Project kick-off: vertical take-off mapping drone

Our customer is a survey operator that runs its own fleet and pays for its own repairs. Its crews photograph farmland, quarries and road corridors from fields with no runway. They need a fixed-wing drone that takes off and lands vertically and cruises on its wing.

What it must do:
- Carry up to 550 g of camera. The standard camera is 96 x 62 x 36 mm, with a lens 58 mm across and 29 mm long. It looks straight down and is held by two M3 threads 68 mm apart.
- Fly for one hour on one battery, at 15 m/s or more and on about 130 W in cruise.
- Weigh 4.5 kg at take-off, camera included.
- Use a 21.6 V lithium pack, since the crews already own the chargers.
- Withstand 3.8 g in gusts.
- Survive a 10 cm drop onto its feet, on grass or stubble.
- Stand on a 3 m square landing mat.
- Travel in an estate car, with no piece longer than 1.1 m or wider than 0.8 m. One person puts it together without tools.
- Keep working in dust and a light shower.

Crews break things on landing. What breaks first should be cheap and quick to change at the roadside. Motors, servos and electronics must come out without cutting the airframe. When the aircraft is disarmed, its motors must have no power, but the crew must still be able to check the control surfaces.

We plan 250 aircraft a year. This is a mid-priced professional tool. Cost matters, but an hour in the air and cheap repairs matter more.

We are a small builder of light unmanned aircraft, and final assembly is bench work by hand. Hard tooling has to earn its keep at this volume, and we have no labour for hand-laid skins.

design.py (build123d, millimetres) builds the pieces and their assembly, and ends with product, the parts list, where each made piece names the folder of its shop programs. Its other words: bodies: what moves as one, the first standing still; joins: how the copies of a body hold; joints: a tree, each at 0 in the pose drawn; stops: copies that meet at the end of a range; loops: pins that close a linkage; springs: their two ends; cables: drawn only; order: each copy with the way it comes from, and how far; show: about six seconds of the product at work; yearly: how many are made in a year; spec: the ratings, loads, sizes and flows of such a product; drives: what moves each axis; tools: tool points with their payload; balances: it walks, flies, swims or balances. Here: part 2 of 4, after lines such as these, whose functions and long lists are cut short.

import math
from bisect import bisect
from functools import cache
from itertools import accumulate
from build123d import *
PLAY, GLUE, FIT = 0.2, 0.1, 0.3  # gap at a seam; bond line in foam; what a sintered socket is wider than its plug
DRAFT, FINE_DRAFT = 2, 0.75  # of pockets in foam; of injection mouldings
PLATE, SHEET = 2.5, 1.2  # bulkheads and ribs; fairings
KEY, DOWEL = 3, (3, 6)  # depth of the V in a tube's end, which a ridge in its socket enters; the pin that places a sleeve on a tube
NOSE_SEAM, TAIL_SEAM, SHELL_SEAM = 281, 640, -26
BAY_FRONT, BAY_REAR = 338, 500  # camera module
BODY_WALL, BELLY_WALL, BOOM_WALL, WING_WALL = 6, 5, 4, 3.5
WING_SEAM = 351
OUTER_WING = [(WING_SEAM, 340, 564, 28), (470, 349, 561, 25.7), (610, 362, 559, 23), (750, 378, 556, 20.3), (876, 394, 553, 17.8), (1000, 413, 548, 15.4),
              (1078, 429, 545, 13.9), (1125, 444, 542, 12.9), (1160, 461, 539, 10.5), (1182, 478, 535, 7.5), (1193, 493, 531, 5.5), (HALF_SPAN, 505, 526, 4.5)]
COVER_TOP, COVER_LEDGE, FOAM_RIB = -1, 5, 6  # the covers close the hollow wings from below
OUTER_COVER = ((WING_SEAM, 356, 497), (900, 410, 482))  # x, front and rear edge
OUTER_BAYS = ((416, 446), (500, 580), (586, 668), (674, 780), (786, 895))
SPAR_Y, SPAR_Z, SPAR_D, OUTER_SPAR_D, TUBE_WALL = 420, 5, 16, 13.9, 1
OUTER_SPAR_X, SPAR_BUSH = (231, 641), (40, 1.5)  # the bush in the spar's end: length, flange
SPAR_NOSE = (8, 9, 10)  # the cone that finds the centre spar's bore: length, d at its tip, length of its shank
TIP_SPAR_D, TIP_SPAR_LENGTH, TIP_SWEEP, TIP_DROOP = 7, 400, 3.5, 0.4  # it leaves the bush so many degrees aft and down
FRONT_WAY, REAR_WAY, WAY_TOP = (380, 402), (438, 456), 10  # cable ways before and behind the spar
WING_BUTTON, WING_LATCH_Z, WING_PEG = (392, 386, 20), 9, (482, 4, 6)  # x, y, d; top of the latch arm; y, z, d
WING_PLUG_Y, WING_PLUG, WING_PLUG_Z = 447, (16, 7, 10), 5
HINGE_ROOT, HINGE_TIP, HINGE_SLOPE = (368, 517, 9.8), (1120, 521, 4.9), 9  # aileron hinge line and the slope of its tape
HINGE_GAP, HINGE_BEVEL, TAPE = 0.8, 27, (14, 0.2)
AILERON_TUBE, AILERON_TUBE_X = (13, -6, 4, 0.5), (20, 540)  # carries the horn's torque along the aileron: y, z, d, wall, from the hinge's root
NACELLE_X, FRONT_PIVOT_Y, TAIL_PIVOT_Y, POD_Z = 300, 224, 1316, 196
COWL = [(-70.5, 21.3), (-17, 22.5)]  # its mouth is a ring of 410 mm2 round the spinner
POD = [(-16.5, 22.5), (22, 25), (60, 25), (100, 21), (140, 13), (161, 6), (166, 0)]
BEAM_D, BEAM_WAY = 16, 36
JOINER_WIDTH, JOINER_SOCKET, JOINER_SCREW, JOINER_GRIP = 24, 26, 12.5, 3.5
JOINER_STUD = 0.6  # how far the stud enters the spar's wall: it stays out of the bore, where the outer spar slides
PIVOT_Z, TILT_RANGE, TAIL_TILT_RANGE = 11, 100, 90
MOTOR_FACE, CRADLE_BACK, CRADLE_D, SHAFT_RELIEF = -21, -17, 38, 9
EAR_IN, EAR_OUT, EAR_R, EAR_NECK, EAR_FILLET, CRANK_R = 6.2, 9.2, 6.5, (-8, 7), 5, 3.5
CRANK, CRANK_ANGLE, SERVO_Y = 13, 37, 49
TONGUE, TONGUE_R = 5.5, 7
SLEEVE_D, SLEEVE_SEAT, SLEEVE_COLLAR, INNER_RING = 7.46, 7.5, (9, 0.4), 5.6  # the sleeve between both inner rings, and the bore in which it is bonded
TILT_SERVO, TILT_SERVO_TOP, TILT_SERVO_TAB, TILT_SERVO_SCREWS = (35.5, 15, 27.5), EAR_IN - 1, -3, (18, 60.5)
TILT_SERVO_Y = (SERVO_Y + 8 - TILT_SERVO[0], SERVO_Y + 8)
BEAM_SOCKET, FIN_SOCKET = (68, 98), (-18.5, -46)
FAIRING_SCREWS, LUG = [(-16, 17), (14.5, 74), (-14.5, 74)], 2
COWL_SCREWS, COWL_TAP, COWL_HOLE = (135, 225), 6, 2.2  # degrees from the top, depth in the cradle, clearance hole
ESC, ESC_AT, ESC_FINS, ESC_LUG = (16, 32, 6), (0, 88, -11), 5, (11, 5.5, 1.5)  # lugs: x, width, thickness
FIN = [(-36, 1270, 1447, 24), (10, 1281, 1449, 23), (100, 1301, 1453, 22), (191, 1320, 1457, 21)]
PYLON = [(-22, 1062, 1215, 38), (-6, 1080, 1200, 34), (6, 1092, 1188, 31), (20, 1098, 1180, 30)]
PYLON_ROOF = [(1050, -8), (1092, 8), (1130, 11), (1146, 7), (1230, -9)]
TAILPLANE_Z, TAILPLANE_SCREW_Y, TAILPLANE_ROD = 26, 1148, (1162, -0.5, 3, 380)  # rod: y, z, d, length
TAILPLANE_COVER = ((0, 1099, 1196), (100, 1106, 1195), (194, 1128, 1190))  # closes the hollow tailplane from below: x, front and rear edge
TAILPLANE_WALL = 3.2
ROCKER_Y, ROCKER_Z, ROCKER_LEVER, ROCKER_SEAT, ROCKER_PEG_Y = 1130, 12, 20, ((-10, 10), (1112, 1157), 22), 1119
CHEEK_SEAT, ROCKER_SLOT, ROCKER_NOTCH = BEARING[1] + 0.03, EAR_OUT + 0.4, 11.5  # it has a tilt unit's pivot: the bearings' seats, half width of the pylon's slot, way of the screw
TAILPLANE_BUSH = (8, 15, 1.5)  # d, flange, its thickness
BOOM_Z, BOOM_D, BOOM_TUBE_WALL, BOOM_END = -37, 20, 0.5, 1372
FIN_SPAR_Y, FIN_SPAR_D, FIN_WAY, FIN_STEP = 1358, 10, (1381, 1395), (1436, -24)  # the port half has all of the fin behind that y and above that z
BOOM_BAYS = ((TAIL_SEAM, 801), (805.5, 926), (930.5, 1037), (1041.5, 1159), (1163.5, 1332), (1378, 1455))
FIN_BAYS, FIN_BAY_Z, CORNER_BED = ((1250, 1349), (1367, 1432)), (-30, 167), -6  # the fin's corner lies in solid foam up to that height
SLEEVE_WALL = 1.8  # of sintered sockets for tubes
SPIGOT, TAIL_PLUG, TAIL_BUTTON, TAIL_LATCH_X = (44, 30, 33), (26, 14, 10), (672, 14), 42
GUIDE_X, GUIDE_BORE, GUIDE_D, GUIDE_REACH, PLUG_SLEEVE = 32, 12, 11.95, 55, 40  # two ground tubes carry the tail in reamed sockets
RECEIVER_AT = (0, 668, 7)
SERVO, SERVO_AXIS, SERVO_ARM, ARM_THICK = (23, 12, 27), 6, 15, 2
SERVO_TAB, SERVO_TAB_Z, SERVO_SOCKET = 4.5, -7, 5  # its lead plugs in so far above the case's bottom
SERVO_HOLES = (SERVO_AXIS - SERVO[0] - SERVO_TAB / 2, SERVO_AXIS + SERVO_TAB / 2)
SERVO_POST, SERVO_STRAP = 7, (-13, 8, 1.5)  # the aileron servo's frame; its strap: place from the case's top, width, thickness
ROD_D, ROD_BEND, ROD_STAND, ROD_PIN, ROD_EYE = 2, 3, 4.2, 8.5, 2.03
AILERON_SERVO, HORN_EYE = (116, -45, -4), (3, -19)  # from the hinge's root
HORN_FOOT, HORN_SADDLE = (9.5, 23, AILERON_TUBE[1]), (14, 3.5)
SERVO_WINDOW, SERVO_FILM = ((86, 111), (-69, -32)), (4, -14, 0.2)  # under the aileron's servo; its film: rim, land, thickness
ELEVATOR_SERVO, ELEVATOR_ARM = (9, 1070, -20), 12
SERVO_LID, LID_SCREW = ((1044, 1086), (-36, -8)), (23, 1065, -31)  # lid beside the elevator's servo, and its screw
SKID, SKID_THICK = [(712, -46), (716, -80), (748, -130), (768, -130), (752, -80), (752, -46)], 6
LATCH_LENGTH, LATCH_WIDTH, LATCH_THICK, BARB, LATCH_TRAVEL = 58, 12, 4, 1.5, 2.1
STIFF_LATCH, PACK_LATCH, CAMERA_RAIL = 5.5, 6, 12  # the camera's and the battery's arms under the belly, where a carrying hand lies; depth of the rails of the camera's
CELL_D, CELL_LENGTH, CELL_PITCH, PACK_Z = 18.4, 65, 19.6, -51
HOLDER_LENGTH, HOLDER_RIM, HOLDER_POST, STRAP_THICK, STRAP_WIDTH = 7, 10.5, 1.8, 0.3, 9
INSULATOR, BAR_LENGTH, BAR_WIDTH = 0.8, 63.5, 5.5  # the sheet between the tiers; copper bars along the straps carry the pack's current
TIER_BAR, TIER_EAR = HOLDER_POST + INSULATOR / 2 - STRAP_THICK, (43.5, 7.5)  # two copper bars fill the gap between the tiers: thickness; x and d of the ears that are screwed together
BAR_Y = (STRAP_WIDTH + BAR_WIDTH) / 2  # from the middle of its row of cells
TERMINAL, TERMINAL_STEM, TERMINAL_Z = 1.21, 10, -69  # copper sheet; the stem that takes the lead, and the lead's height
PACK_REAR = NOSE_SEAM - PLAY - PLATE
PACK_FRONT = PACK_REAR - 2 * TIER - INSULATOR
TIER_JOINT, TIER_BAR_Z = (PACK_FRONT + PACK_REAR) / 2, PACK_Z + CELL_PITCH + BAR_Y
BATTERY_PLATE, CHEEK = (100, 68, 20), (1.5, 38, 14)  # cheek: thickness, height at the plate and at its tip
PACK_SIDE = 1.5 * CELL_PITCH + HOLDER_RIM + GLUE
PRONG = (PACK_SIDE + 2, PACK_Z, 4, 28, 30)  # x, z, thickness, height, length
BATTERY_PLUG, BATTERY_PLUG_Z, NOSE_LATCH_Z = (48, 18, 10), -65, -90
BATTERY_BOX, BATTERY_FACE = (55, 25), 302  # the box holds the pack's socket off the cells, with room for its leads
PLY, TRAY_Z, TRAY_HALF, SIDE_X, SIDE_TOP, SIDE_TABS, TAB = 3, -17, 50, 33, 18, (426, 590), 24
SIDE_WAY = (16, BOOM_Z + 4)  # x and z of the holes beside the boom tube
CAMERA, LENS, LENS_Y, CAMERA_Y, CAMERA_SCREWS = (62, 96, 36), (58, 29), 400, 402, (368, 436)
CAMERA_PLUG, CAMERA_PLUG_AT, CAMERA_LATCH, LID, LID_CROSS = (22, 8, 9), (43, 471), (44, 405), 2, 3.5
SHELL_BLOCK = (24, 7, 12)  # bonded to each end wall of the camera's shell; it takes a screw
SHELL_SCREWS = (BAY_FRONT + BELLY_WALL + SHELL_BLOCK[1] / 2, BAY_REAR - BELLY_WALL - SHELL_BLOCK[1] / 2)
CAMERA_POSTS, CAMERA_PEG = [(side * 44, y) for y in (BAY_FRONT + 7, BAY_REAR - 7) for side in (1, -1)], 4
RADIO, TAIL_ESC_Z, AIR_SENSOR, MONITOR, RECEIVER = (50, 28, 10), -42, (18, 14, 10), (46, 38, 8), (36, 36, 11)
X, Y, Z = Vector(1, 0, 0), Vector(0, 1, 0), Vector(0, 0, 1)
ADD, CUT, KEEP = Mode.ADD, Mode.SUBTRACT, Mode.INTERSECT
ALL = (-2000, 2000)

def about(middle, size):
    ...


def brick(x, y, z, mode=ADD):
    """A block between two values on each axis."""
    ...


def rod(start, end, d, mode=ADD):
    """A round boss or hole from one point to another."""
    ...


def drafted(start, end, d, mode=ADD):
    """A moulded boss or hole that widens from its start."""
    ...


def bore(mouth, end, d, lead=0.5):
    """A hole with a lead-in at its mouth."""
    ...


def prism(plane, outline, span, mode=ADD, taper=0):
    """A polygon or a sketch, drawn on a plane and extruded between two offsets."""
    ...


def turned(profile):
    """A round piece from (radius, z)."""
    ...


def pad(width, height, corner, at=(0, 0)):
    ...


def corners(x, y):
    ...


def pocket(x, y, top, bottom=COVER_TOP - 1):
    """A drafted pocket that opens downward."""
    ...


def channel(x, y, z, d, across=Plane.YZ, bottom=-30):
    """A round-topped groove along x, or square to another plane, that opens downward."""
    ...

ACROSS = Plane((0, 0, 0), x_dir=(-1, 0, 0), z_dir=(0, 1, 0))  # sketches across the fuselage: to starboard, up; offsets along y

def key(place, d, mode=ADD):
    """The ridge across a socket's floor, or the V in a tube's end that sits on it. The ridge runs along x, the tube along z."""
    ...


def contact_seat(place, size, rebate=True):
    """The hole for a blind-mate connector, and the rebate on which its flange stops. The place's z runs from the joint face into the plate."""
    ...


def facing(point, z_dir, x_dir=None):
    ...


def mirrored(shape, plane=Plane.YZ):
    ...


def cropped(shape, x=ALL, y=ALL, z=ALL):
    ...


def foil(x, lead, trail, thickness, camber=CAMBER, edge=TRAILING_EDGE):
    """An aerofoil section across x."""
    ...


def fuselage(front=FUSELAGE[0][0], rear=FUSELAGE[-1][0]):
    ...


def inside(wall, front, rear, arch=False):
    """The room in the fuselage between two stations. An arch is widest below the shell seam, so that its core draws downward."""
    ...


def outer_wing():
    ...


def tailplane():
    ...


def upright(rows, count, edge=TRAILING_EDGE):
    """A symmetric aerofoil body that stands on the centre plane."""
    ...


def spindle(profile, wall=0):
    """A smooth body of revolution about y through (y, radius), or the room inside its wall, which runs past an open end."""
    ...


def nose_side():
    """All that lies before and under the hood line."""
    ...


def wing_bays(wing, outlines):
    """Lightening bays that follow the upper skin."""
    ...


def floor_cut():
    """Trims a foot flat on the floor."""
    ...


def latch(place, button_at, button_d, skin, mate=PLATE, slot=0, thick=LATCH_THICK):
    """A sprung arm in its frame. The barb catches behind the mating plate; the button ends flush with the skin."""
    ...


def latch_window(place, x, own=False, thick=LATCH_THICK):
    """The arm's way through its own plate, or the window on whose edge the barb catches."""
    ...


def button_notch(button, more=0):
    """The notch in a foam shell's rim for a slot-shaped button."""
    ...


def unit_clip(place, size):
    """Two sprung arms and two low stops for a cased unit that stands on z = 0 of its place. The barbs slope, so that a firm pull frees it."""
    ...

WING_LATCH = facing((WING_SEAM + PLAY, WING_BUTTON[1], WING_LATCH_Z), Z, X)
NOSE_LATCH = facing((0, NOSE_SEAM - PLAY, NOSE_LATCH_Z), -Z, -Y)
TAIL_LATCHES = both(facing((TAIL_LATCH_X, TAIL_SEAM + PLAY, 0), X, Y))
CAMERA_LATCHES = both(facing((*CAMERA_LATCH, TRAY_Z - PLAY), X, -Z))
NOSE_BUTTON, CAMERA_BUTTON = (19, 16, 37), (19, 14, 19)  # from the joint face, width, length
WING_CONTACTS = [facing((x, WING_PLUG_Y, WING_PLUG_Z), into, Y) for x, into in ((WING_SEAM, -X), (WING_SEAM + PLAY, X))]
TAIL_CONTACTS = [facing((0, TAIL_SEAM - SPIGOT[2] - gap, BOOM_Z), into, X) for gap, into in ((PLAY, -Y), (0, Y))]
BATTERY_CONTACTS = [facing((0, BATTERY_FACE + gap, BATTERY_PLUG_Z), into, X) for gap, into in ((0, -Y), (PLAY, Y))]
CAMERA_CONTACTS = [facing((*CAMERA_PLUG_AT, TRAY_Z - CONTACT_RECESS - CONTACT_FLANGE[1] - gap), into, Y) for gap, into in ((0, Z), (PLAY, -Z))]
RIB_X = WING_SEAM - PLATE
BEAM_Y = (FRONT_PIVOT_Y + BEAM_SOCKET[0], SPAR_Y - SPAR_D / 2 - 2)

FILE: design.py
def joiner_half(way):
    """One half of the sleeve that is bonded round the spar and screwed shut; way is -1 for the front half."""
    with BuildPart() as half:
        rod((-JOINER_WIDTH / 2, 0, 0), (JOINER_WIDTH / 2, 0, 0), SPAR_D + 5)
        prism(ACROSS, pad(8, 2 * JOINER_SCREW + 7, 3.4), (-9, JOINER_GRIP))
        brick(ALL, (0, way * 50), ALL, KEEP)
    return half.part


def make_spar_joiner():
    """Its stud enters a hole in the spar's front wall, which sets the nacelle's place and pitch."""
    mouth = BEAM_Y[1] - JOINER_SOCKET - SPAR_Y
    with BuildPart() as joiner:
        add(joiner_half(-1))
        rod((0, mouth, -SPAR_Z), (0, 0, -SPAR_Z), BEAM_D + 2 * SLEEVE_WALL)
        bore((0, mouth, -SPAR_Z), (0, mouth + JOINER_SOCKET, -SPAR_Z), BEAM_D + FIT)
        key(facing((0, mouth + JOINER_SOCKET, -SPAR_Z), -Y, X), BEAM_D)
        rod((-20, 0, 0), (20, 0, 0), SPAR_D + FIT, CUT)
        rod((0, -SPAR_D / 2 - 1, 0), (0, JOINER_STUD - SPAR_D / 2, 0), DOWEL[0] - GLUE)
        for z in (JOINER_SCREW, -JOINER_SCREW):
            rod((0, 0, z), (0, -7.5, z), 2.3, CUT)
    return joiner.part


def make_joiner_cap():
    with BuildPart() as cap:
        add(joiner_half(1))
        rod((-20, 0, 0), (20, 0, 0), SPAR_D + FIT, CUT)
        for z in (JOINER_SCREW, -JOINER_SCREW):
            rod((0, 0, z), (0, JOINER_GRIP, z), 3.2, CUT)
            rod((0, JOINER_GRIP, z), (0, 15, z), 6, CUT)
    return cap.part


def rib_openings(x, spar_d, contact):
    """The holes that both ribs of a wing joint have."""
    rod((x[0], SPAR_Y, SPAR_Z), (x[1], SPAR_Y, SPAR_Z), spar_d + FIT, CUT)
    contact_seat(contact, WING_PLUG)


@cache
def make_inner_rib_port():
    y, z, d = WING_PEG
    with BuildPart() as rib:
        extrude(Face(foil(*OUTER_WING[0])), PLATE, dir=-X)
        rib_openings((RIB_X - 1, WING_SEAM + 1), SPAR_D, WING_CONTACTS[0])
        bore((WING_SEAM, y, z), (RIB_X - 1, y, z), d + FIT)
        latch_window(WING_LATCH, (-PLATE - 1, 1))
    return rib.part


def make_inner_rib_starboard():
    return mirrored(make_inner_rib_port())


# ---------------------------------------------------------------- outer wings

OUTER_RIB_X = (WING_SEAM + PLAY, WING_SEAM + PLAY + PLATE)
HINGE_WAY = (Vector(HINGE_TIP) - Vector(HINGE_ROOT)).normalized()
HINGE_LENGTH = math.dist(HINGE_ROOT, HINGE_TIP)
HINGE = facing(HINGE_ROOT, Z - HINGE_WAY * HINGE_WAY.Z, HINGE_WAY)  # x along the hinge, y aft, z up
TAPE_LAND = HINGE * Rot(-HINGE_SLOPE, 0, 0)
HINGE_SECTION = Plane(HINGE * Plane.YZ.location)
TIP_WAY = (Rot(0, 0, TIP_SWEEP) * Rot(0, TIP_DROOP, 0)).x_axis.direction
BUSH_MIDDLE, TIP_LEAN = Vector(OUTER_SPAR_X[1] - SPAR_BUSH[0] / 2, SPAR_Y, SPAR_Z), Vector(0, TIP_WAY.Y, TIP_WAY.Z)
TIP_SPAR = Plane(BUSH_MIDDLE - TIP_WAY * (SPAR_BUSH[0] / 2 - 1), x_dir=Z.cross(TIP_WAY), z_dir=TIP_WAY)
SPAR_END = OUTER_SPAR_X[1] + SPAR_BUSH[1] + 0.5
AILERON_SHAFT = Vector(AILERON_SERVO) - X * (1 + ARM_THICK / 2)
SERVO_ENDS = (SERVO_AXIS - SERVO[0], SERVO_AXIS)
STRAP_SCREWS = (SERVO_ENDS[0] - SERVO_POST / 2, SERVO_ENDS[1] + SERVO_POST / 2)


def local_brick(place, x, y, z, mode=CUT):
    prism(Plane(place), corners(x, y), z, mode)


def cover_outline(x0, x1, inset=0):
    """The outline of the outer cover between two stations, or of a bay that lies inset from it."""
    (root, *near), (tip, *far) = OUTER_COVER
    edge = lambda x, k: near[k] + (far[k] - near[k]) * (x - root) / (tip - root) + (inset, -inset)[k]
    return [(x0, edge(x0, 0)), (x1, edge(x1, 0)), (x1, edge(x1, 1)), (x0, edge(x0, 1))]


@cache
def outer_panel():
    """The outer wing's skin, with the land for the hinge tape."""
    with BuildPart() as panel:
        add(cropped(outer_wing(), x=(OUTER_RIB_X[1], 2000)))
        local_brick(TAPE_LAND, (0, HINGE_LENGTH), about(0, TAPE[0] + 1), (0, 10))
    return panel.part


def outer_spar_grooves():
    channel((WING_SEAM, SPAR_END), SPAR_Y, SPAR_Z, OUTER_SPAR_D + GLUE)
    channel((0, TIP_SPAR_LENGTH + 1), 0, 0, TIP_SPAR_D + GLUE, TIP_SPAR)


def make_spar_bush():
    """Bonded into the outer spar's end; the tip spar is bonded into its slanted bore."""
    (length, flange), seat = SPAR_BUSH, (OUTER_SPAR_D - 2 * TUBE_WALL - FIT) / 2
    slant = Vector(TIP_LEAN.length, 0, TIP_WAY.X)
    with BuildPart() as bush:
        add(turned([(0, -length / 2), (seat, -length / 2), (seat, length / 2), (OUTER_SPAR_D / 2, length / 2), (OUTER_SPAR_D / 2, length / 2 + flange), (0, length / 2 + flange)]))
        rod(slant * -length, slant * length, TIP_SPAR_D + FIT, CUT)
    return bush.part


def make_spar_nose():
    """Bonded into the outer spar's inner end, which lies at z = 0."""
    (length, tip, shank), seat = SPAR_NOSE, (OUTER_SPAR_D - 2 * TUBE_WALL - FIT) / 2
    return turned([(3, -length), (tip / 2, -length), (OUTER_SPAR_D / 2 - PLAY, -1), (OUTER_SPAR_D / 2 - PLAY, 0), (seat, 0), (seat, shank - 0.5), (seat - 0.5, shank), (3, shank)])


@cache
def make_servo_frame_port():
    """Bonded into the wing round an aileron servo, whose tabs enter its slots. Its axes are the servo's."""
    (_, thick, height), (front, rear), gap = SERVO, SERVO_ENDS, FIT / 2
    with BuildPart() as frame:
        brick((front - SERVO_POST, rear + SERVO_POST), about(0, thick), (-height - 2, -2))
        brick((front - gap, rear + gap), ALL, (-height - gap, 0), CUT)
        brick((front - SERVO_TAB - gap, rear + SERVO_TAB + gap), ALL, (SERVO_TAB_Z - gap, SERVO_TAB_Z + 2 + gap), CUT)
        brick((front - SERVO_POST, front), (-thick, 4), about(SERVO_SOCKET - height, 8), CUT)  # for the servo's plug
        for x in STRAP_SCREWS:
            rod((x, -thick, SERVO_STRAP[0]), (x, thick, SERVO_STRAP[0]), 1.7, CUT)
    return frame.part


def make_servo_frame_starboard():
    return mirrored(make_servo_frame_port(), Plane.XZ)


def make_servo_strap():
    with BuildPart() as strap:
        with BuildSketch():
            RectangleRounded(STRAP_SCREWS[1] - STRAP_SCREWS[0] + 6, SERVO_STRAP[1], 2)
            with Locations([(x, 0) for x in about(0, STRAP_SCREWS[1] - STRAP_SCREWS[0])]):
                Circle(1.2, mode=CUT)
        extrude(amount=SERVO_STRAP[2])
    return strap.part


@cache
def make_outer_wing_port():
    (x, y, z), (length, thick, height) = AILERON_SERVO, SERVO
    with BuildPart() as wing:
        add(outer_panel())
        local_brick(HINGE, (-1, HINGE_LENGTH + 1), (-HINGE_GAP / 2, 80), (-30, 20))
        prism(Plane.XY, cover_outline(WING_SEAM, OUTER_COVER[1][0] + GLUE, -GLUE), (-30, COVER_TOP), CUT)
        add(wing_bays(outer_wing(), [cover_outline(*span, COVER_LEDGE) for span in OUTER_BAYS]), mode=CUT)
        outer_spar_grooves()
        pocket((WING_SEAM, WING_SEAM + LATCH_LENGTH + 10), about(WING_BUTTON[1], 23), WING_LATCH_Z + GLUE)
        rod((*WING_BUTTON[:2], -5), (*WING_BUTTON[:2], 30), WING_BUTTON[2] + 1, CUT)
        pocket((WING_SEAM, HINGE_ROOT[0] + x - 20), (REAR_WAY[0] - 1, REAR_WAY[1] + 2), WAY_TOP)
        local_brick(HINGE, (AILERON_SHAFT.X - height - 2 - GLUE, x + 8), about(y + sum(SERVO_ENDS) / 2, length + 2 * (SERVO_POST + GLUE)), (-20, z + thick / 2))
    return wing.part


def make_outer_wing_starboard():
    return mirrored(make_outer_wing_port())


@cache
def make_outer_cover_port():
    (x, y, _), ((inner, outer), (front, rear)), (rim, land, _) = AILERON_SERVO, SERVO_WINDOW, SERVO_FILM
    with BuildPart() as cover:
        add(outer_panel())
        prism(Plane.XY, cover_outline(WING_SEAM, OUTER_COVER[1][0]), (-30, COVER_TOP), KEEP)
        rod((WING_SEAM, SPAR_Y, SPAR_Z), (SPAR_END, SPAR_Y, SPAR_Z), OUTER_SPAR_D + GLUE, CUT)
        local_brick(HINGE, (inner, outer + 1), (front, rear), (-30, 10))  # the servo comes out here
        local_brick(HINGE, (inner - rim, outer + 1), (front - rim, rear + rim), (-30, land))
        local_brick(HINGE, (x - 5, x + 7), (y - 12, y + 40), (-30, 10))  # slot for the servo arm and its rod
    return cover.part


def make_outer_cover_starboard():
    return mirrored(make_outer_cover_port())


@cache
def make_aileron_port():
    front, rear, top = HORN_FOOT
    nose = HINGE_GAP / 2
    with BuildPart() as aileron:
        add(outer_panel())
        prism(HINGE_SECTION, [(nose, 10), (nose, -0.5), (nose + 25 * math.tan(math.radians(HINGE_BEVEL)), -25.5), (80, -25.5), (80, 10)], (0, HINGE_LENGTH), KEEP)
        local_brick(HINGE, about(AILERON_SERVO[0], HORN_SADDLE[0] + GLUE), (front - GLUE, rear + GLUE), (-30, top))
        channel((AILERON_TUBE_X[0] - 1, AILERON_TUBE_X[1] + 1), *AILERON_TUBE[:2], AILERON_TUBE[2] + GLUE, HINGE_SECTION)
    return aileron.part


def make_aileron_starboard():
    return mirrored(make_aileron_port())


@cache
def make_outer_rib_port():
    y, z, d = WING_PEG
    with BuildPart() as rib:
        extrude(Pos(PLAY, 0, 0) * Face(foil(*OUTER_WING[0])), PLATE, dir=X)
        rib_openings((WING_SEAM, OUTER_RIB_X[1] + 1), OUTER_SPAR_D, WING_CONTACTS[1])
        rod((WING_SEAM - 9, y, z), (OUTER_RIB_X[0], y, z), d)
        chamfer(rib.faces().sort_by(Axis.X)[0].edges(), 1)
        latch_window(WING_LATCH, (-1, PLATE + 1), own=True)
        latch(WING_LATCH, WING_BUTTON[0] - OUTER_RIB_X[0], WING_BUTTON[2], outer_wing())
    return rib.part


def make_outer_rib_starboard():
    return mirrored(make_outer_rib_port())


def make_horn():
    """Its x runs aft from the hinge line, its z up. Its saddle is bonded to the aileron and to its tube."""
    (front, rear, top), (y, z), (width, thick), (tube_y, tube_z, d, _) = HORN_FOOT, HORN_EYE, HORN_SADDLE, AILERON_TUBE
    with BuildPart() as horn:
        with BuildSketch(Plane.XZ):
            Polygon((front, top), (front, z + 4.5), (y, z + 3), (y, z - 3), (rear, z + 6), (rear, top), align=None)
            with Locations((y, z)):
                Circle(3)
                Circle(ROD_EYE / 2, mode=CUT)
        extrude(amount=ARM_THICK / 2, both=True)
        brick((front, rear), about(0, width), (top - thick, top))
        rod((tube_y, -width, tube_z), (tube_y, width, tube_z), d + PLAY, CUT)
    return horn.part


AILERON_ROD = math.dist((AILERON_SERVO[1], AILERON_SERVO[2] - SERVO_ARM), HORN_EYE)
ELEVATOR_ROD = math.dist((ELEVATOR_SERVO[1], ELEVATOR_SERVO[2] + ELEVATOR_ARM), (ROCKER_Y, ROCKER_Z - ROCKER_LEVER))


def pushrod(length, first, last):
    """Wire along x with a pin bent along z at each end."""
    with BuildPart() as wire:
        with BuildLine() as path:
            FilletPolyline((0, 0, first), (0, 0, 0), (length, 0, 0), (length, 0, last), radius=ROD_BEND)
        with BuildSketch(Plane.XY.offset(first)):
            Circle(ROD_D / 2)
        sweep(path=path.line)
    return wire.part


def make_aileron_rod():
    return pushrod(AILERON_ROD, -ROD_PIN, -ROD_PIN)


def make_elevator_rod():
    return pushrod(ELEVATOR_ROD, ROD_PIN, -ROD_PIN)


# ---------------------------------------------------------------- battery nose

CELLS = [((column - 1.5) * CELL_PITCH, (row - 1) * CELL_PITCH) for row in range(3) for column in range(4)]
PACK_WAYS = [(side * CELL_PITCH, row * CELL_PITCH / 2) for side in (1, -1) for row in (1, -1)]  # leads pass between the cells
LEAD_WAYS = [*PACK_WAYS, *((0, y) for _, y in PACK_WAYS[:2])]
HOLDER_POSTS = corners(about(0, 3 * CELL_PITCH + 12), about(0, CELL_PITCH))
NOSE_ROOM, MONITOR_Z, BRACKET = (54, 44, 12, 34), PACK_Z - 3, (1.5, 12, 26)  # width, height, corner, depth; the monitor's bracket: wall, height of its arms and feet
MONITOR_BACK = PACK_FRONT - NOSE_ROOM[3] + BRACKET[0] + 0.5


def pack_outline(gap=0, z=0):
    return pad(3 * CELL_PITCH + 2 * (HOLDER_RIM + gap), 2 * CELL_PITCH + 2 * (HOLDER_RIM + gap), HOLDER_RIM + gap, (0, z))


def cheek_outline(gap=0):
    """Side view of a cheek of the pack, from the battery plate forward."""
    _, root, tip = CHEEK
    return [(y, PACK_Z + side * (height / 2 + gap)) for y, height, side in ((PACK_REAR, root, 1), (PACK_FRONT + 1 - gap, tip, 1), (PACK_FRONT + 1 - gap, tip, -1), (PACK_REAR, root, -1))]


def make_pack_cheek():
    """Bonded to the holders of both tiers; its prong passes the battery plate and carries the pack in the front frame."""
    _, _, thick, height, length = PRONG
    with BuildPart() as cheek:
        brick((0, thick), (PACK_REAR - 12, NOSE_SEAM + length), about(0, height))
        chamfer(cheek.edges().group_by(Axis.Y)[-1], 1)
        prism(Plane.YZ, [(y, z - PACK_Z) for y, z in cheek_outline()], (0, CHEEK[0]))
    return cheek.part


def bar_way(gap):
    """The nose slides over the tier bars' ears and screws."""
    x, d = TIER_EAR
    with BuildPart() as slot:
        prism(ACROSS, pad(2 * (x + gap) + d, d + 2 * gap, d / 2, (0, TIER_BAR_Z)), (TIER_JOINT - TIER_BAR - 4 - gap, NOSE_SEAM))
    return slot.part


def make_nose():
    width, height, corner, depth = NOSE_ROOM
    with BuildPart() as nose:
        add(fuselage(rear=NOSE_SEAM - PLAY))
        add(Pos(0, -PLAY, -PLAY) * nose_side(), mode=KEEP)
        prism(ACROSS, pack_outline(GLUE, PACK_Z), (PACK_FRONT, NOSE_SEAM), CUT)
        prism(Plane.YZ, cheek_outline(GLUE), about(0, 2 * (PACK_SIDE + CHEEK[0] + GLUE)), CUT)
        brick(about(0, 2 * (PACK_SIDE + PRONG[2] + GLUE)), (PACK_REAR - 13, NOSE_SEAM), about(PACK_Z, PRONG[3] + PLAY), CUT)
        prism(ACROSS, pad(width, height, corner, (0, MONITOR_Z)), (PACK_FRONT - depth, PACK_FRONT + 1), CUT)
        add(bar_way(FIT), mode=CUT)
        brick(about(0, 2 * PACK_SIDE - GLUE), (PACK_FRONT - BRACKET[0] - GLUE, PACK_FRONT + 1), about(PACK_Z, BRACKET[2] + PLAY), CUT)
        prism(ACROSS, pad(BATTERY_PLATE[0] + PLAY, 120, BATTERY_PLATE[2], (0, NOSE_LATCH_Z + 60 - GLUE)), (PACK_REAR, NOSE_SEAM + 1), CUT)
        brick(about(0, 20), (NOSE_SEAM - LATCH_LENGTH - 5, NOSE_SEAM), (NOSE_LATCH_Z - GLUE, PACK_Z), CUT)
        prism(Plane(NOSE_LATCH), button_notch(NOSE_BUTTON), (-1, 30), CUT)
    return nose.part


def make_battery_plate():
    """Its box slides over the pack's socket once the leads are soldered."""
    (width, height, corner), (x, z, thick, high, _) = BATTERY_PLATE, PRONG
    back = NOSE_SEAM - PLAY
    with BuildPart() as plate:
        prism(ACROSS, pad(width, height, corner, (0, NOSE_LATCH_Z + height / 2)), (PACK_REAR, back))
        add(cropped(bar_way(1), y=(PACK_REAR, back)))  # closes the way of the tier bars
        prism(ACROSS, pad(*BATTERY_BOX, 2, (0, BATTERY_PLUG_Z)), (back, BATTERY_FACE))
        chamfer(plate.faces().sort_by(Axis.Y)[-1].edges(), 1)
        for side in (1, -1):
            brick(about(side * x, thick + FIT), (PACK_REAR - 1, back + 1), about(z, high + FIT), CUT)
        brick(about(0, BATTERY_BOX[0] - 3.5), (PACK_REAR - 1, BATTERY_FACE - PLATE), about(BATTERY_PLUG_Z, BATTERY_BOX[1] - 3.5), CUT)
        contact_seat(BATTERY_CONTACTS[0], BATTERY_PLUG, rebate=False)
        latch_window(NOSE_LATCH, (-1, PLATE + 1), own=True, thick=PACK_LATCH)
        latch(NOSE_LATCH, *NOSE_BUTTON[:2], fuselage(200, 300), slot=NOSE_BUTTON[2], thick=PACK_LATCH)
    return plate.part


def make_monitor_bracket():
    """Stands on the front holder's posts and carries the cell monitor, so that the pack is wired and tested before it goes into the nose."""
    (wall, arm, foot), inner, outer = BRACKET, MONITOR[0] / 2 + PLAY, PACK_SIDE - 0.5
    half = [(inner, MONITOR_BACK), (inner, PACK_FRONT), (outer, PACK_FRONT), (outer, PACK_FRONT - wall), (inner + wall, PACK_FRONT - wall), (inner + wall, MONITOR_BACK - wall)]
    with BuildPart() as bracket:
        prism(Plane.XY, [*half, *((-x, y) for x, y in half[::-1])], about(PACK_Z, arm))
        for side in (1, -1):
            brick((side * (1.5 * CELL_PITCH + 3.8), side * outer), (PACK_FRONT - wall, PACK_FRONT + HOLDER_POST), about(PACK_Z, foot))
        for x, z in HOLDER_POSTS:
            brick((x - math.copysign(5, x), x + math.copysign(1.65, x)), (PACK_FRONT, PACK_FRONT + 5), about(PACK_Z + z, 3 + FIT), CUT)
    return bracket.part


def make_cell_holder():
    """The cells' ends lie at z = 0; posts keep the straps clear of what comes next."""
    rim_nodes = [(column * CELL_PITCH, side * (CELL_PITCH + 7)) for column in (-1, 0, 1) for side in (1, -1)]
    with BuildPart() as holder:
        extrude(pack_outline(), HOLDER_LENGTH, taper=FINE_DRAFT)
        with Locations(HOLDER_POSTS):
            Cylinder(1.5, HOLDER_POST, align=(Align.CENTER, Align.CENTER, Align.MAX))
        for spots, d in ((CELLS, CELL_D + GLUE / 2), (LEAD_WAYS, 6), (rim_nodes, 3.6)):
            for spot in spots:
                drafted((*spot, 0), (*spot, HOLDER_LENGTH), d, CUT)
    return holder.part


def strap_outline(rows):
    """Joins the four cells of one row, with a strip beside them for a copper bar, or the eight of two."""
    strip = BAR_WIDTH if rows == 1 else 0
    with BuildSketch() as strap:
        with Locations((0, strip / 2)):
            RectangleRounded(3 * CELL_PITCH + 7, (rows - 1) * CELL_PITCH + STRAP_WIDTH + strip, 2)
        if rows == 2:
            with GridLocations(CELL_PITCH, 1, 3, 1):
                Circle(4.5, mode=CUT)  # wider than the holder's ways, so that no lead touches an edge
    return strap.sketch


def make_cell_strap():
    with BuildPart() as strap:
        extrude(strap_outline(1), STRAP_THICK)
    return strap.part


def make_cell_bridge():
    with BuildPart() as bridge:
        extrude(strap_outline(2), STRAP_THICK)
    return bridge.part

def tier_bar_outline():
    """Soldered to its strap on the bench. Its ears stand out beside the cells, where two screws clamp it to the other tier's."""
    x, d = TIER_EAR
    with BuildSketch() as bar:
        Rectangle(2 * x, BAR_WIDTH)
        with GridLocations(2 * x, 1, 2, 1):
            Circle(d / 2)
            Circle(1.6, mode=CUT)
    return bar.sketch


def make_tier_bar():
    with BuildPart() as bar:
        extrude(tier_bar_outline(), TIER_BAR)
    return bar.part


def terminal_outline():
    """Soldered to its strap and its lead on the bench, before the strap goes onto the cells; its stem lies between the welds of the middle cells."""
    with BuildSketch() as bar:
        with Locations((0, BAR_Y)):
            RectangleRounded(BAR_LENGTH, BAR_WIDTH, 1.5)
        Rectangle(TERMINAL_STEM, STRAP_WIDTH)
    return bar.sketch


def make_terminal_bar():
    with BuildPart() as bar:
        extrude(terminal_outline(), TERMINAL)
    return bar.part


def insulator_outline():
    """Lies between the posts of both tiers and covers their bridges; it ends at the tier bars."""
    with BuildSketch() as sheet:
        add(pack_outline())
        with Locations((0, CELL_PITCH + STRAP_WIDTH / 2 - PLAY)):
            Rectangle(4 * PACK_SIDE, CELL_PITCH, align=(Align.CENTER, Align.MIN), mode=CUT)
        with Locations(LEAD_WAYS):
            Circle(3, mode=CUT)
    return sheet.sketch


def make_insulator():
    with BuildPart() as sheet:
        extrude(insulator_outline(), INSULATOR)
    return sheet.part


# ---------------------------------------------------------------- camera module

LID_Z = SHELL_SEAM - PLAY


def make_camera_shell():
    with BuildPart() as shell:
        add(cropped(fuselage(BAY_FRONT, BAY_REAR), z=(-150, LID_Z)))
        add(inside(BELLY_WALL, BAY_FRONT + BELLY_WALL, BAY_REAR - BELLY_WALL), mode=CUT)
        rod((0, LENS_Y, -120), (0, LENS_Y, -80), LENS[0] - 12, CUT)
        for place in CAMERA_LATCHES:
            prism(Plane(place), button_notch(CAMERA_BUTTON), (5, 40), CUT)
    return shell.part


def make_shell_block():
    """Its top lies at z = 0."""
    width, depth, height = SHELL_BLOCK
    with BuildPart() as block:
        brick(about(0, width), about(0, depth), (-height, 0))
        bore((0, 0, 0), (0, 0, -height), 2.3, 0.3)
    return block.part


def make_camera_carrier():
    middle, length = (BAY_FRONT + BAY_REAR) / 2, BAY_REAR - BAY_FRONT - 4
    with BuildPart() as carrier:
        with BuildSketch(Plane.XY.offset(LID_Z)):
            with Locations((0, middle)):
                RectangleRounded(108, length, 8)
            with Locations((0, CAMERA_LATCH[1])):
                with GridLocations(66, 68, 2, 2):
                    RectangleRounded(28, 36, 6, mode=CUT)
            with Locations((0, 469)):
                RectangleRounded(64, 30, 6, mode=CUT)  # a finger reaches the camera's card and plug here
            with Locations([(0, y) for y in SHELL_SCREWS]):
                Circle(1.6, mode=CUT)
        extrude(amount=LID)
        brick(about(0, 2 * CAMERA_LATCH[0] - 10), about(CAMERA_LATCH[1], 30), (LID_Z, LID_Z + LID_CROSS))  # a cross carries the camera to the latches
        brick(about(0, 24), (CAMERA_SCREWS[0] - 6, CAMERA_SCREWS[1] + 6), (LID_Z, LID_Z + LID_CROSS))
        for y in CAMERA_SCREWS:
            rod((0, y, LID_Z), (0, y, TRAY_Z), 3.4, CUT)
        prism(Plane(CAMERA_CONTACTS[1]), pad(CAMERA_PLUG[0] + 6, CAMERA_PLUG[1] + 6, 1.5), (0, CAMERA_CONTACTS[1].position.Z - LID_Z))
        contact_seat(CAMERA_CONTACTS[1], CAMERA_PLUG)
        for x, y in CAMERA_POSTS:  # they bear on the tray, and their pegs enter it
            add(Pos(x, y, TRAY_Z - PLAY) * turned([(0, LID_Z - TRAY_Z + 1), (3.5, LID_Z - TRAY_Z + 1), (3.5, 0), (CAMERA_PEG / 2, 0), (CAMERA_PEG / 2, PLY), (1, PLY + 1), (0, PLY + 1)]))
        for place in CAMERA_LATCHES:
            local_brick(place, (0, 20), about(0, LATCH_WIDTH + 7 + FIT), (-STIFF_LATCH - 1 - FIT / 2, BARB + 0.5))
            latch_window(place, (0, 20), own=True, thick=STIFF_LATCH)
    return carrier.part


@cache
def make_camera_latch_port():
    """It passes through the carrier, which rests on its deep rails; they brace the arm's root."""
    under, place = TRAY_Z - PLAY - LID_Z, CAMERA_LATCHES[0]
    with BuildPart() as piece:
        local_brick(place, (under, LATCH_LENGTH + 4), about(0, LATCH_WIDTH + 7), (-CAMERA_RAIL, -STIFF_LATCH), ADD)
        local_brick(place, (under + 4, LATCH_LENGTH), about(0, LATCH_WIDTH + 2), (-CAMERA_RAIL, 0))
        latch_window(place, (0, 20), own=True, thick=STIFF_LATCH)
        latch(place, *CAMERA_BUTTON[:2], fuselage(BAY_FRONT, BAY_REAR), mate=PLY, slot=CAMERA_BUTTON[2], thick=STIFF_LATCH)
    return piece.part


def make_camera_latch_starboard():
    return mirrored(make_camera_latch_port())


# ---------------------------------------------------------------- rear fuselage and tail

PLUG_Y = (TAIL_SEAM + PLAY, TAIL_SEAM + PLAY + PLATE)
BOOM_SLEEVE = BOOM_D + 2 * SLEEVE_WALL
FIN_SLEEVE = FIN_SPAR_D + 2 * SLEEVE_WALL
FIN_SPAR_Z = (BOOM_Z + BOOM_SLEEVE / 2, POD_Z + FIN_SOCKET[0])
CORNER_Y, CORNER_TOP = (BOOM_END - 34, BOOM_END + 1.5), 8
BRACKET_Y = (1047, 1153)
POD_AT = Pos(0, TAIL_PIVOT_Y, POD_Z)
SKID_Y = (SKID[0][0], SKID[-1][0])
GUIDE_LENGTH = GUIDE_REACH + round(PLATE + PLAY) + PLUG_SLEEVE
BOOM_DOWELS = (sum(SKID_Y) / 2, BRACKET_Y[1] - 11)  # y of the skid's and the bracket's
ROCKER_PIVOT = Vector(0, ROCKER_Y, ROCKER_Z)
ELEVATOR_SHAFT = Vector(ELEVATOR_SERVO) - X * (1 + ARM_THICK / 2)
ELEVATOR_SCREWS = [ELEVATOR_SHAFT + Vector(SERVO_TAB_Z, y, 0) for y in SERVO_HOLES]  # where the tabs lie on their posts


def boom_sleeve(y, gap=0, mode=ADD):
    rod((0, y[0] - gap, BOOM_Z), (0, y[1] + gap, BOOM_Z), BOOM_SLEEVE + 2 * gap, mode)


def boom_bore(y):
    bore((0, y[0], BOOM_Z), (0, y[1], BOOM_Z), BOOM_D + FIT)


def boom_dowel(y, gap=GLUE):
    rod((0, y, BOOM_Z), (BOOM_SLEEVE, y, BOOM_Z), DOWEL[0] + gap, CUT)


def fin_room(wall):
    return upright([(z, lead + 2.5 * wall, trail - 5.5 * wall, thick - 1.9 * wall) for z, lead, trail, thick in FIN], 5, 1)


@cache
def rear_body():
    """Rear fuselage, pylon and fin before they are parted into halves."""
    x, y, z = ELEVATOR_SERVO
    with BuildPart() as pylon:
        add(upright(PYLON, 7, edge=7))
        prism(Plane.YZ, [*PYLON_ROOF, (PYLON_ROOF[-1][0], -40), (PYLON_ROOF[0][0], -40)], (-40, 40), KEEP)
    with BuildPart() as fin_bays:
        add([cropped(fin_room(BOOM_WALL), y=span, z=FIN_BAY_Z) for span in FIN_BAYS])
        brick(ALL, (BOOM_BAYS[-2][1], BOOM_BAYS[-1][0]), (BOOM_Z, CORNER_BED), CUT)
        for span in ((BOOM_Z, CORNER_TOP + BOOM_WALL), (POD_Z + FIN_SOCKET[1] - BOOM_WALL, POD_Z)):  # the spar's rib is wider round its two sockets
            brick(ALL, about(FIN_SPAR_Y, FIN_SLEEVE + PLAY + 2 * BOOM_WALL), span, CUT)
    with BuildPart() as body:
        add(fuselage(PLUG_Y[1]))
        add([pylon.part, upright(FIN, 5)])
        add(POD_AT * spindle(POD), mode=CUT)
        add([inside(BOOM_WALL, *span) for span in BOOM_BAYS], mode=CUT)
        rod((0, TAIL_SEAM, BOOM_Z), (0, BOOM_END, BOOM_Z), BOOM_D + GLUE, CUT)
        prism(Plane.YZ, SKID, about(0, SKID_THICK + GLUE), CUT)
        rod((-80, TAIL_BUTTON[0], 0), (80, TAIL_BUTTON[0], 0), TAIL_BUTTON[1] + 1, CUT)
        # elevator servo, its lead, its rod and the bracket
        brick((0, 14), (BOOM_BAYS[0][1] - 1, BOOM_BAYS[2][0] + 1), about(SIDE_WAY[1], 4), CUT)
        boom_sleeve((BRACKET_Y[0], BRACKET_Y[1]), 0.3, CUT)
        brick((x - SERVO[2] - 2.5, 13.5), (1030, y + 13), (BOOM_Z, z + SERVO[1] / 2 + 0.5), CUT)
        brick((-3, 13.5), (y - 11, y + 11), (BOOM_Z, z + ELEVATOR_ARM + 3), CUT)
        brick((-6.6, 6.6), (y, BRACKET_Y[1] + 0.5), (BOOM_Z, z + ELEVATOR_ARM + 3), CUT)
        brick((-ROCKER_SLOT, ROCKER_SLOT), (ROCKER_Y - 11, BRACKET_Y[1] + 0.5), (BOOM_Z, 30), CUT)
        rod(ROCKER_PIVOT - X * 30, ROCKER_PIVOT + X * 30, ROCKER_NOTCH, CUT)
        # fin: spar, its two sockets, the cable way and the lightening bays
        boom_sleeve(CORNER_Y, GLUE, CUT)
        rod((0, FIN_SPAR_Y, BOOM_Z), (0, FIN_SPAR_Y, POD_Z), FIN_SPAR_D + GLUE, CUT)
        for span in ((BOOM_Z, CORNER_TOP + 0.3), (POD_Z + FIN_SOCKET[1] - 0.3, POD_Z)):
            rod((0, FIN_SPAR_Y, span[0]), (0, FIN_SPAR_Y, span[1]), FIN_SLEEVE + PLAY, CUT)
        prism(Plane.YZ, [(BOOM_END, BOOM_Z - 7), (FIN_WAY[1], BOOM_Z - 7), (FIN_WAY[1], POD_Z), (FIN_WAY[0] - 8, POD_Z), (FIN_WAY[0] - 8, POD_Z - 32),
                         (FIN_WAY[0], POD_Z - 45), (FIN_WAY[0], BOOM_Z + 16), (BOOM_END, BOOM_Z + 8)], (-4.5, 4.5), CUT)
        add(fin_bays.part, mode=CUT)
    return body.part


def starboard_side(gap=0):
    y, z = (size - gap for size in FIN_STEP)
    return [(0, -200), (ALL[1], -200), (ALL[1], z), (y, z), (y, 300), (0, 300)]


def make_rear_shell_port():
    """It has the whole trailing edge of the fin, which would be too thin in halves."""
    with BuildPart() as shell:
        add(rear_body())
        prism(Plane.YZ, starboard_side(), (-100, 0), CUT)
        brick((10, 60), *SERVO_LID, CUT)
    return shell.part


def make_servo_lid():
    """One screw holds it on the tail bracket; the elevator's servo comes out here."""
    (x, y, z), ((front, rear), (bottom, top)) = LID_SCREW, SERVO_LID
    with BuildPart() as lid:
        brick((10, 60), (front + PLAY, rear - PLAY), (bottom + PLAY, top - PLAY))
        add(inside(1.5, front - 10, rear + 10), mode=CUT)
        rod(LID_SCREW, (60, y, z), 7.5)
        add(fuselage(PLUG_Y[1]), mode=KEEP)
        rod(LID_SCREW, (60, y, z), 2.4, CUT)
        rod((x + 3.5, y, z), (60, y, z), 4.6, CUT)
    return lid.part


def make_rear_shell_starboard():
    with BuildPart() as shell:
        add(rear_body())
        prism(Plane.YZ, starboard_side(GLUE), (-100, 0), KEEP)
    return shell.part


def make_tail_plug():
    """Front bulkhead of the rear fuselage: sockets for the guide tubes and the boom, the spigot that carries the plug, two latches and the receiver's shelf."""
    (width, height, depth), (face, back) = SPIGOT, PLUG_Y
    tip, skin, end = TAIL_SEAM - depth, fuselage(TAIL_SEAM - 10, 720), back + PLUG_SLEEVE
    with BuildPart() as plug:
        prism(ACROSS, pad(width, height, 3, (0, BOOM_Z)), (tip, face))
        chamfer(plug.faces().sort_by(Axis.Y)[0].edges(), 1)
        add(fuselage(*PLUG_Y))
        boom_sleeve((back, end + 2))
        brick((-GUIDE_X, GUIDE_X), (back, end), (BOOM_Z - 6.5, BOOM_Z - 5))  # web
        brick((-GUIDE_X, GUIDE_X), (end, end + 2), about(BOOM_Z, GUIDE_BORE + 2 * SLEEVE_WALL))  # cross wall
        for x in (GUIDE_X, -GUIDE_X):  # the tubes are bonded in while they stand in a gauge
            rod((x, back, BOOM_Z), (x, end + 2, BOOM_Z), GUIDE_BORE + 2 * SLEEVE_WALL)
            bore((x, face, BOOM_Z), (x, end, BOOM_Z), GUIDE_D + FIT)
        brick((-20, 20), (back, RECEIVER_AT[1] + 20), (RECEIVER_AT[2] - 1.5, RECEIVER_AT[2]))
        unit_clip(Pos(RECEIVER_AT), RECEIVER)
        prism(Plane.YZ, [(back, BOOM_Z), (back + 38, BOOM_Z), (back + 20, RECEIVER_AT[2] - 1), (back, RECEIVER_AT[2] - 1)], (-0.8, 0.8))
        prism(ACROSS, pad(width - 4, height - 4, 2, (0, BOOM_Z)), (tip + PLATE, face), CUT)
        contact_seat(TAIL_CONTACTS[1], TAIL_PLUG)
        boom_bore((end + 2, back))
        key(facing((0, back, BOOM_Z), Y, X), BOOM_D)
        rod((0, face - 1, BOOM_Z), (0, back + KEY + 1, BOOM_Z), BOOM_D - 3, CUT)
        for side in (1, -1):
            rod((side * SIDE_WAY[0], face - 1, SIDE_WAY[1]), (side * SIDE_WAY[0], end + 3, SIDE_WAY[1]), 5, CUT)
            prism(ACROSS, pad(26, 16, 5, (side * 17, -6)), (face - 1, back + 1), CUT)
        prism(ACROSS, pad(44, 20, 3, (0, RECEIVER_AT[2] + 10)), (face - 1, back + 1), CUT)  # the receiver comes out here
        prism(ACROSS, pad(48, 14, 6, (0, -66)), (face - 1, back + 1), CUT)
        for place in TAIL_LATCHES:
            latch_window(place, (-1, PLATE + 1), own=True)
            latch(place, TAIL_BUTTON[0] - face, TAIL_BUTTON[1], skin)
        brick(about(0, 2 * TAIL_LATCH_X - 4), (face + LATCH_LENGTH, face + LATCH_LENGTH + 4), (-2.5, 2.5))  # takes the squeeze of both buttons
    return plug.part


def make_skid():
    with BuildPart() as skid:
        prism(Plane.YZ, SKID, about(0, SKID_THICK))
        fillet(skid.edges().filter_by(Axis.X, reverse=True).filter_by(lambda edge: edge.center().Z < -60), 2)
        boom_sleeve(SKID_Y)
        boom_bore(SKID_Y)
        boom_dowel(BOOM_DOWELS[0])
        floor_cut()
    return skid.part


def make_fin_corner():
    with BuildPart() as corner:
        boom_sleeve(CORNER_Y)
        rod((0, FIN_SPAR_Y, BOOM_Z), (0, FIN_SPAR_Y, CORNER_TOP), FIN_SLEEVE)
        boom_bore((CORNER_Y[0], BOOM_END))
        key(facing((0, BOOM_END, BOOM_Z), -Y, X), BOOM_D)
        rod((0, BOOM_END - KEY - 1, BOOM_Z), (0, CORNER_Y[1] + 1, BOOM_Z), BOOM_D - 3, CUT)
        bore((0, FIN_SPAR_Y, CORNER_TOP), (0, FIN_SPAR_Y, FIN_SPAR_Z[0]), FIN_SPAR_D + FIT)
        key(Pos(0, FIN_SPAR_Y, FIN_SPAR_Z[0]), FIN_SPAR_D)
    return corner.part


def make_tail_bracket():
    """A sleeve on the boom tube, with a bed and two posts for the elevator servo and two cheeks for the rocker's bearings."""
    (x, y, z), (front, rear) = ELEVATOR_SERVO, BRACKET_Y
    bed = z - SERVO[1] / 2
    with BuildPart() as bracket:
        with BuildSketch(Plane.YZ):
            Polygon((ROCKER_Y - 5, ROCKER_Z - 4), (ROCKER_Y + 11, -5), (ROCKER_Y + 11, BOOM_Z), (rear, BOOM_Z), (rear, -2), (ROCKER_Y + 4, ROCKER_Z + 5), align=None)
            with Locations((ROCKER_Y, ROCKER_Z)):
                Circle(EAR_R)
        extrude(amount=EAR_OUT, both=True)
        brick(about(0, 2 * EAR_IN), (front, rear + 1), (-8, 30), CUT)
        brick(about(0, 2 * EAR_IN), (front, rear + 1), (BOOM_Z + 15, -11), CUT)
        boom_sleeve((front, y + 12))
        boom_sleeve((rear - 22, rear))
        brick((-3, 3), (y, rear), (BOOM_Z, BOOM_Z + 15))
        brick((x - SERVO[2] - 2, x - 2), (front, y + 12), (bed - 4, bed))
        brick((-15, 15), (front - 1, y + 12), (bed, 0), CUT)
        for tab, away in zip(ELEVATOR_SCREWS, (-1, 1)):
            brick((tab.X - 7, tab.X), (tab.Y - away * (SERVO_TAB / 2 - GLUE), tab.Y + away * 3.75), (bed, z + 3))
            rod(tab, tab - X * 7, 1.7, CUT)
        rod(Vector(0, *LID_SCREW[1:]), LID_SCREW, 6)
        rod(LID_SCREW, Vector(LID_SCREW) - X * 7.5, 1.7, CUT)
        boom_bore(BRACKET_Y)
        boom_dowel(BOOM_DOWELS[1])
        for side in (X, -X):
            bore(ROCKER_PIVOT + side * EAR_OUT, ROCKER_PIVOT + side * EAR_IN, CHEEK_SEAT, 0.2)
    return bracket.part


def make_rocker():
    """Carries the tailplane; its lever hangs down into the boom."""
    (x, y, top), eye = ROCKER_SEAT, ROCKER_Z - ROCKER_LEVER
    with BuildPart() as rocker:
        brick(x, y, (top - 2.5, top))
        rod((0, ROCKER_PEG_Y, top), (0, ROCKER_PEG_Y, top + 4), 5)
        chamfer(rocker.faces().sort_by(Axis.Z)[-1].edges(), 0.6)
        prism(Plane.YZ, [(ROCKER_Y - 9, top - 1), (ROCKER_Y - 5, ROCKER_Z), (ROCKER_Y + 4, ROCKER_Z - 3), (TAILPLANE_SCREW_Y, top - 6), (TAILPLANE_SCREW_Y, top - 1)], (-TONGUE, TONGUE))
        rod(ROCKER_PIVOT - X * TONGUE, ROCKER_PIVOT + X * TONGUE, 2 * EAR_R)
        prism(Plane.YZ, [(ROCKER_Y - 4, ROCKER_Z - 3), (ROCKER_Y - 2.5, eye), (ROCKER_Y + 2.5, eye), (ROCKER_Y + 4, ROCKER_Z - 3)], about(0, ARM_THICK))
        rod((-ARM_THICK / 2, ROCKER_Y, eye), (ARM_THICK / 2, ROCKER_Y, eye), 5.5)
        rod((0, TAILPLANE_SCREW_Y, top - 7), (0, TAILPLANE_SCREW_Y, top), 8.5)
        rod((0, TAILPLANE_SCREW_Y, top - 8), (0, TAILPLANE_SCREW_Y, top), 5, CUT)  # brass insert M4
        bore(ROCKER_PIVOT + X * TONGUE, ROCKER_PIVOT - X * TONGUE, SLEEVE_SEAT, 0.2)
        rod((-4, ROCKER_Y, eye), (4, ROCKER_Y, eye), ROD_EYE, CUT)
    return rocker.part


THUMB_SCREW_Z = TAILPLANE_Z + 4


def tailplane_cover_outline(inset=0):
    half = [*((x, front) for x, front, _ in TAILPLANE_COVER), *((x, rear) for x, _, rear in TAILPLANE_COVER[::-1])]
    with BuildSketch() as outline:
        Polygon(*half, *((-x, y) for x, y in half[-2:0:-1]), align=None)
        if inset:
            offset(amount=-inset, kind=Kind.INTERSECTION)
    return outline.sketch


@cache
def tailplane_body():
    """The tailplane before its cover is parted from it: solid over the rocker and along the rod, and hollow elsewhere."""
    (x, y, top), (rod_y, rod_z, d, length) = ROCKER_SEAT, TAILPLANE_ROD
    seat = top - TAILPLANE_Z
    with BuildPart() as bays:
        with BuildSketch(Plane.XY.offset(rod_z)):
            add(tailplane_cover_outline(COVER_LEDGE))
            with Locations((0, rod_y)):
                Rectangle(length, d + FOAM_RIB, mode=CUT)
                Rectangle(2 * (x[1] + COVER_LEDGE), length, mode=CUT)
        extrude(amount=10, both=True, taper=DRAFT)
        for side in (1, -1):
            add(Pos(0, 0, side * TAILPLANE_WALL) * tailplane(), mode=KEEP)
    with BuildPart() as plane:
        add(tailplane())
        add(bays.part, mode=CUT)
        brick((x[0] - GLUE, x[1] + GLUE), (y[0] - GLUE, y[1] + GLUE), (-20, seat), CUT)
        rod((0, ROCKER_PEG_Y, -20), (0, ROCKER_PEG_Y, seat + 4.5), 5 + GLUE, CUT)
        rod((0, TAILPLANE_SCREW_Y, -20), (0, TAILPLANE_SCREW_Y, 20), TAILPLANE_BUSH[0] + GLUE, CUT)
        rod((0, TAILPLANE_SCREW_Y, THUMB_SCREW_Z - TAILPLANE_Z - TAILPLANE_BUSH[2]), (0, TAILPLANE_SCREW_Y, 20), TAILPLANE_BUSH[1] + GLUE, CUT)
        rod((-length / 2 - GLUE, rod_y, rod_z), (length / 2 + GLUE, rod_y, rod_z), d + GLUE, CUT)
    return plane.part


def make_tailplane():
    with BuildPart() as plane:
        add(tailplane_body())
        prism(Plane.XY, tailplane_cover_outline(-GLUE), (-20, TAILPLANE_ROD[1]), CUT)
    return plane.part


def make_tailplane_cover():
    with BuildPart() as cover:
        add(tailplane_body())
        prism(Plane.XY, tailplane_cover_outline(), (-20, TAILPLANE_ROD[1]), KEEP)
    return cover.part


def make_tailplane_bush():
    """The thumb screw clamps this, not the foam."""
    (d, flange, thick), length = TAILPLANE_BUSH, THUMB_SCREW_Z - ROCKER_SEAT[2]
    return turned([(2.2, 0), (d / 2, 0), (d / 2, length - thick), (flange / 2, length - thick), (flange / 2, length), (2.2, length)])


# ---------------------------------------------------------------- tilt unit, three alike

CRANK_WAY = Vector(0, math.sin(math.radians(CRANK_ANGLE)), -math.cos(math.radians(CRANK_ANGLE)))
PIVOT, SERVO_SHAFT = Vector(0, 0, PIVOT_Z), Vector(0, SERVO_Y, 0)
CRANK_PIN, ARM_PIN = PIVOT + CRANK_WAY * CRANK, SERVO_SHAFT + CRANK_WAY * CRANK
LINK_LENGTH = (ARM_PIN - CRANK_PIN).length
COWL_WAYS = [Vector(math.sin(math.radians(a)), 0, math.cos(math.radians(a))) for a in COWL_SCREWS]
COWL_SCREW_AT, COWL_SCREW_R = Vector(0, (MOTOR_FACE + CRADLE_BACK) / 2, 0), COWL[-1][1]


def tilt_frame():
    """Tongue for the pivot's sleeve, window for the servo and three lugs for the fairing."""
    (front, rear), half, wall = TILT_SERVO_Y, TILT_SERVO[1] / 2 + PLAY, BEAM_SOCKET[0]
    with BuildPart() as frame:
        with BuildSketch(Plane.YZ):
            Polygon((1, PIVOT_Z + TONGUE_R - 0.2), (4, 6), (11, 1), (12, -11), (wall, -11), (wall, 11), (22, 14), align=None)
            with Locations((0, PIVOT_Z)):
                Circle(TONGUE_R)
        extrude(amount=TONGUE, both=True)
        brick((-11, 0), (front - 7, wall), (-11, 11))
        brick((FAIRING_SCREWS[0][0], 0), (front - 7, front - 1), (-LUG, LUG))
        prism(Plane.XY, [(-11, wall - 3), (5, wall - 3), (FAIRING_SCREWS[1][0], 71), (FAIRING_SCREWS[1][0], 77), (FAIRING_SCREWS[2][0], 77), (FAIRING_SCREWS[2][0], 71)], (-LUG, LUG))
        for x, y in FAIRING_SCREWS:
            rod((x, y, -LUG), (x, y, LUG), 6.5)
            rod((x, y, -LUG), (x, y, LUG), 2.4, CUT)
        brick((-30, 10), (front - PLAY, rear + PLAY), (-half, half), CUT)
        brick((TILT_SERVO_TAB, 10), (front - 7.2, rear + 7.2), (-half, half), CUT)
        for y in TILT_SERVO_SCREWS:
            rod((TILT_SERVO_TAB, y, 0), (TILT_SERVO_TAB - 8.5, y, 0), 1.7, CUT)
        bore(PIVOT + X * TONGUE, PIVOT - X * TONGUE, SLEEVE_SEAT, 0.2)
    return frame.part


def make_front_tilt_frame():
    (floor, mouth), (x, y, z) = BEAM_SOCKET, ESC_AT
    with BuildPart() as frame:
        add(tilt_frame())
        rod((0, floor - 2, 0), (0, mouth, 0), BEAM_D + 2 * SLEEVE_WALL)
        brick(about(x, 10), (y - ESC[1] / 2, mouth), (z, -5))  # pad for the speed controller, and a bar for its screws
        brick(about(x, 2 * ESC_LUG[0] + ESC_LUG[1]), about(y, ESC_LUG[1]), (z, z + 7))
        for side in (1, -1):
            rod((side * ESC_LUG[0], y, z), (side * ESC_LUG[0], y, z + 6), 1.7, CUT)
        bore((0, mouth, 0), (0, floor, 0), BEAM_D + FIT)
        key(facing((0, floor, 0), Y, X), BEAM_D)
    return frame.part


def make_tail_tilt_frame():
    (floor, mouth), y = FIN_SOCKET, FIN_SPAR_Y - TAIL_PIVOT_Y
    with BuildPart() as frame:
        add(tilt_frame())
        rod((0, y, -10), (0, y, mouth), FIN_SLEEVE)
        brick((TONGUE, 10), (0, 80), (floor + 1.5, 0), CUT)  # the servo arm swings past this flat
        bore((0, y, mouth), (0, y, floor), FIN_SPAR_D + FIT)
        key(facing((0, y, floor), -Z, X), FIN_SPAR_D)
    return frame.part


def tangent(centre, radius, angle):
    return centre[0] + radius * math.cos(angle), centre[1] + radius * math.sin(angle)


def ear_outline():
    """Side view of the cradle, in y and z: the plate, and an ear that runs round the pivot to the crank."""
    pivot, crank, top, edge = (0, PIVOT_Z), (CRANK_PIN.Y, CRANK_PIN.Z), PIVOT_Z + EAR_R, CRADLE_D / 2 + 6
    back = math.radians(CRANK_ANGLE - 90) + math.acos((EAR_R - CRANK_R) / CRANK)
    under = math.atan2(EAR_NECK[1] - crank[1], EAR_NECK[0] - crank[0]) + math.acos(CRANK_R / math.dist(EAR_NECK, crank))
    with BuildSketch() as ear:
        with BuildLine():
            FilletPolyline(tangent(crank, CRANK_R, under), EAR_NECK, (CRADLE_BACK, EAR_NECK[1]), (CRADLE_BACK, -edge), radius=EAR_FILLET)
            Polyline((CRADLE_BACK, -edge), (MOTOR_FACE, -edge), (MOTOR_FACE, edge), (CRADLE_BACK, edge))
            FilletPolyline((CRADLE_BACK, edge), (CRADLE_BACK, top), (0, top), radius=EAR_FILLET)
            RadiusArc((0, top), tangent(pivot, EAR_R, back), EAR_R)
            Line(tangent(pivot, EAR_R, back), tangent(crank, CRANK_R, back))
            RadiusArc(tangent(crank, CRANK_R, back), tangent(crank, CRANK_R, under), CRANK_R)
        make_face()
    return ear.sketch
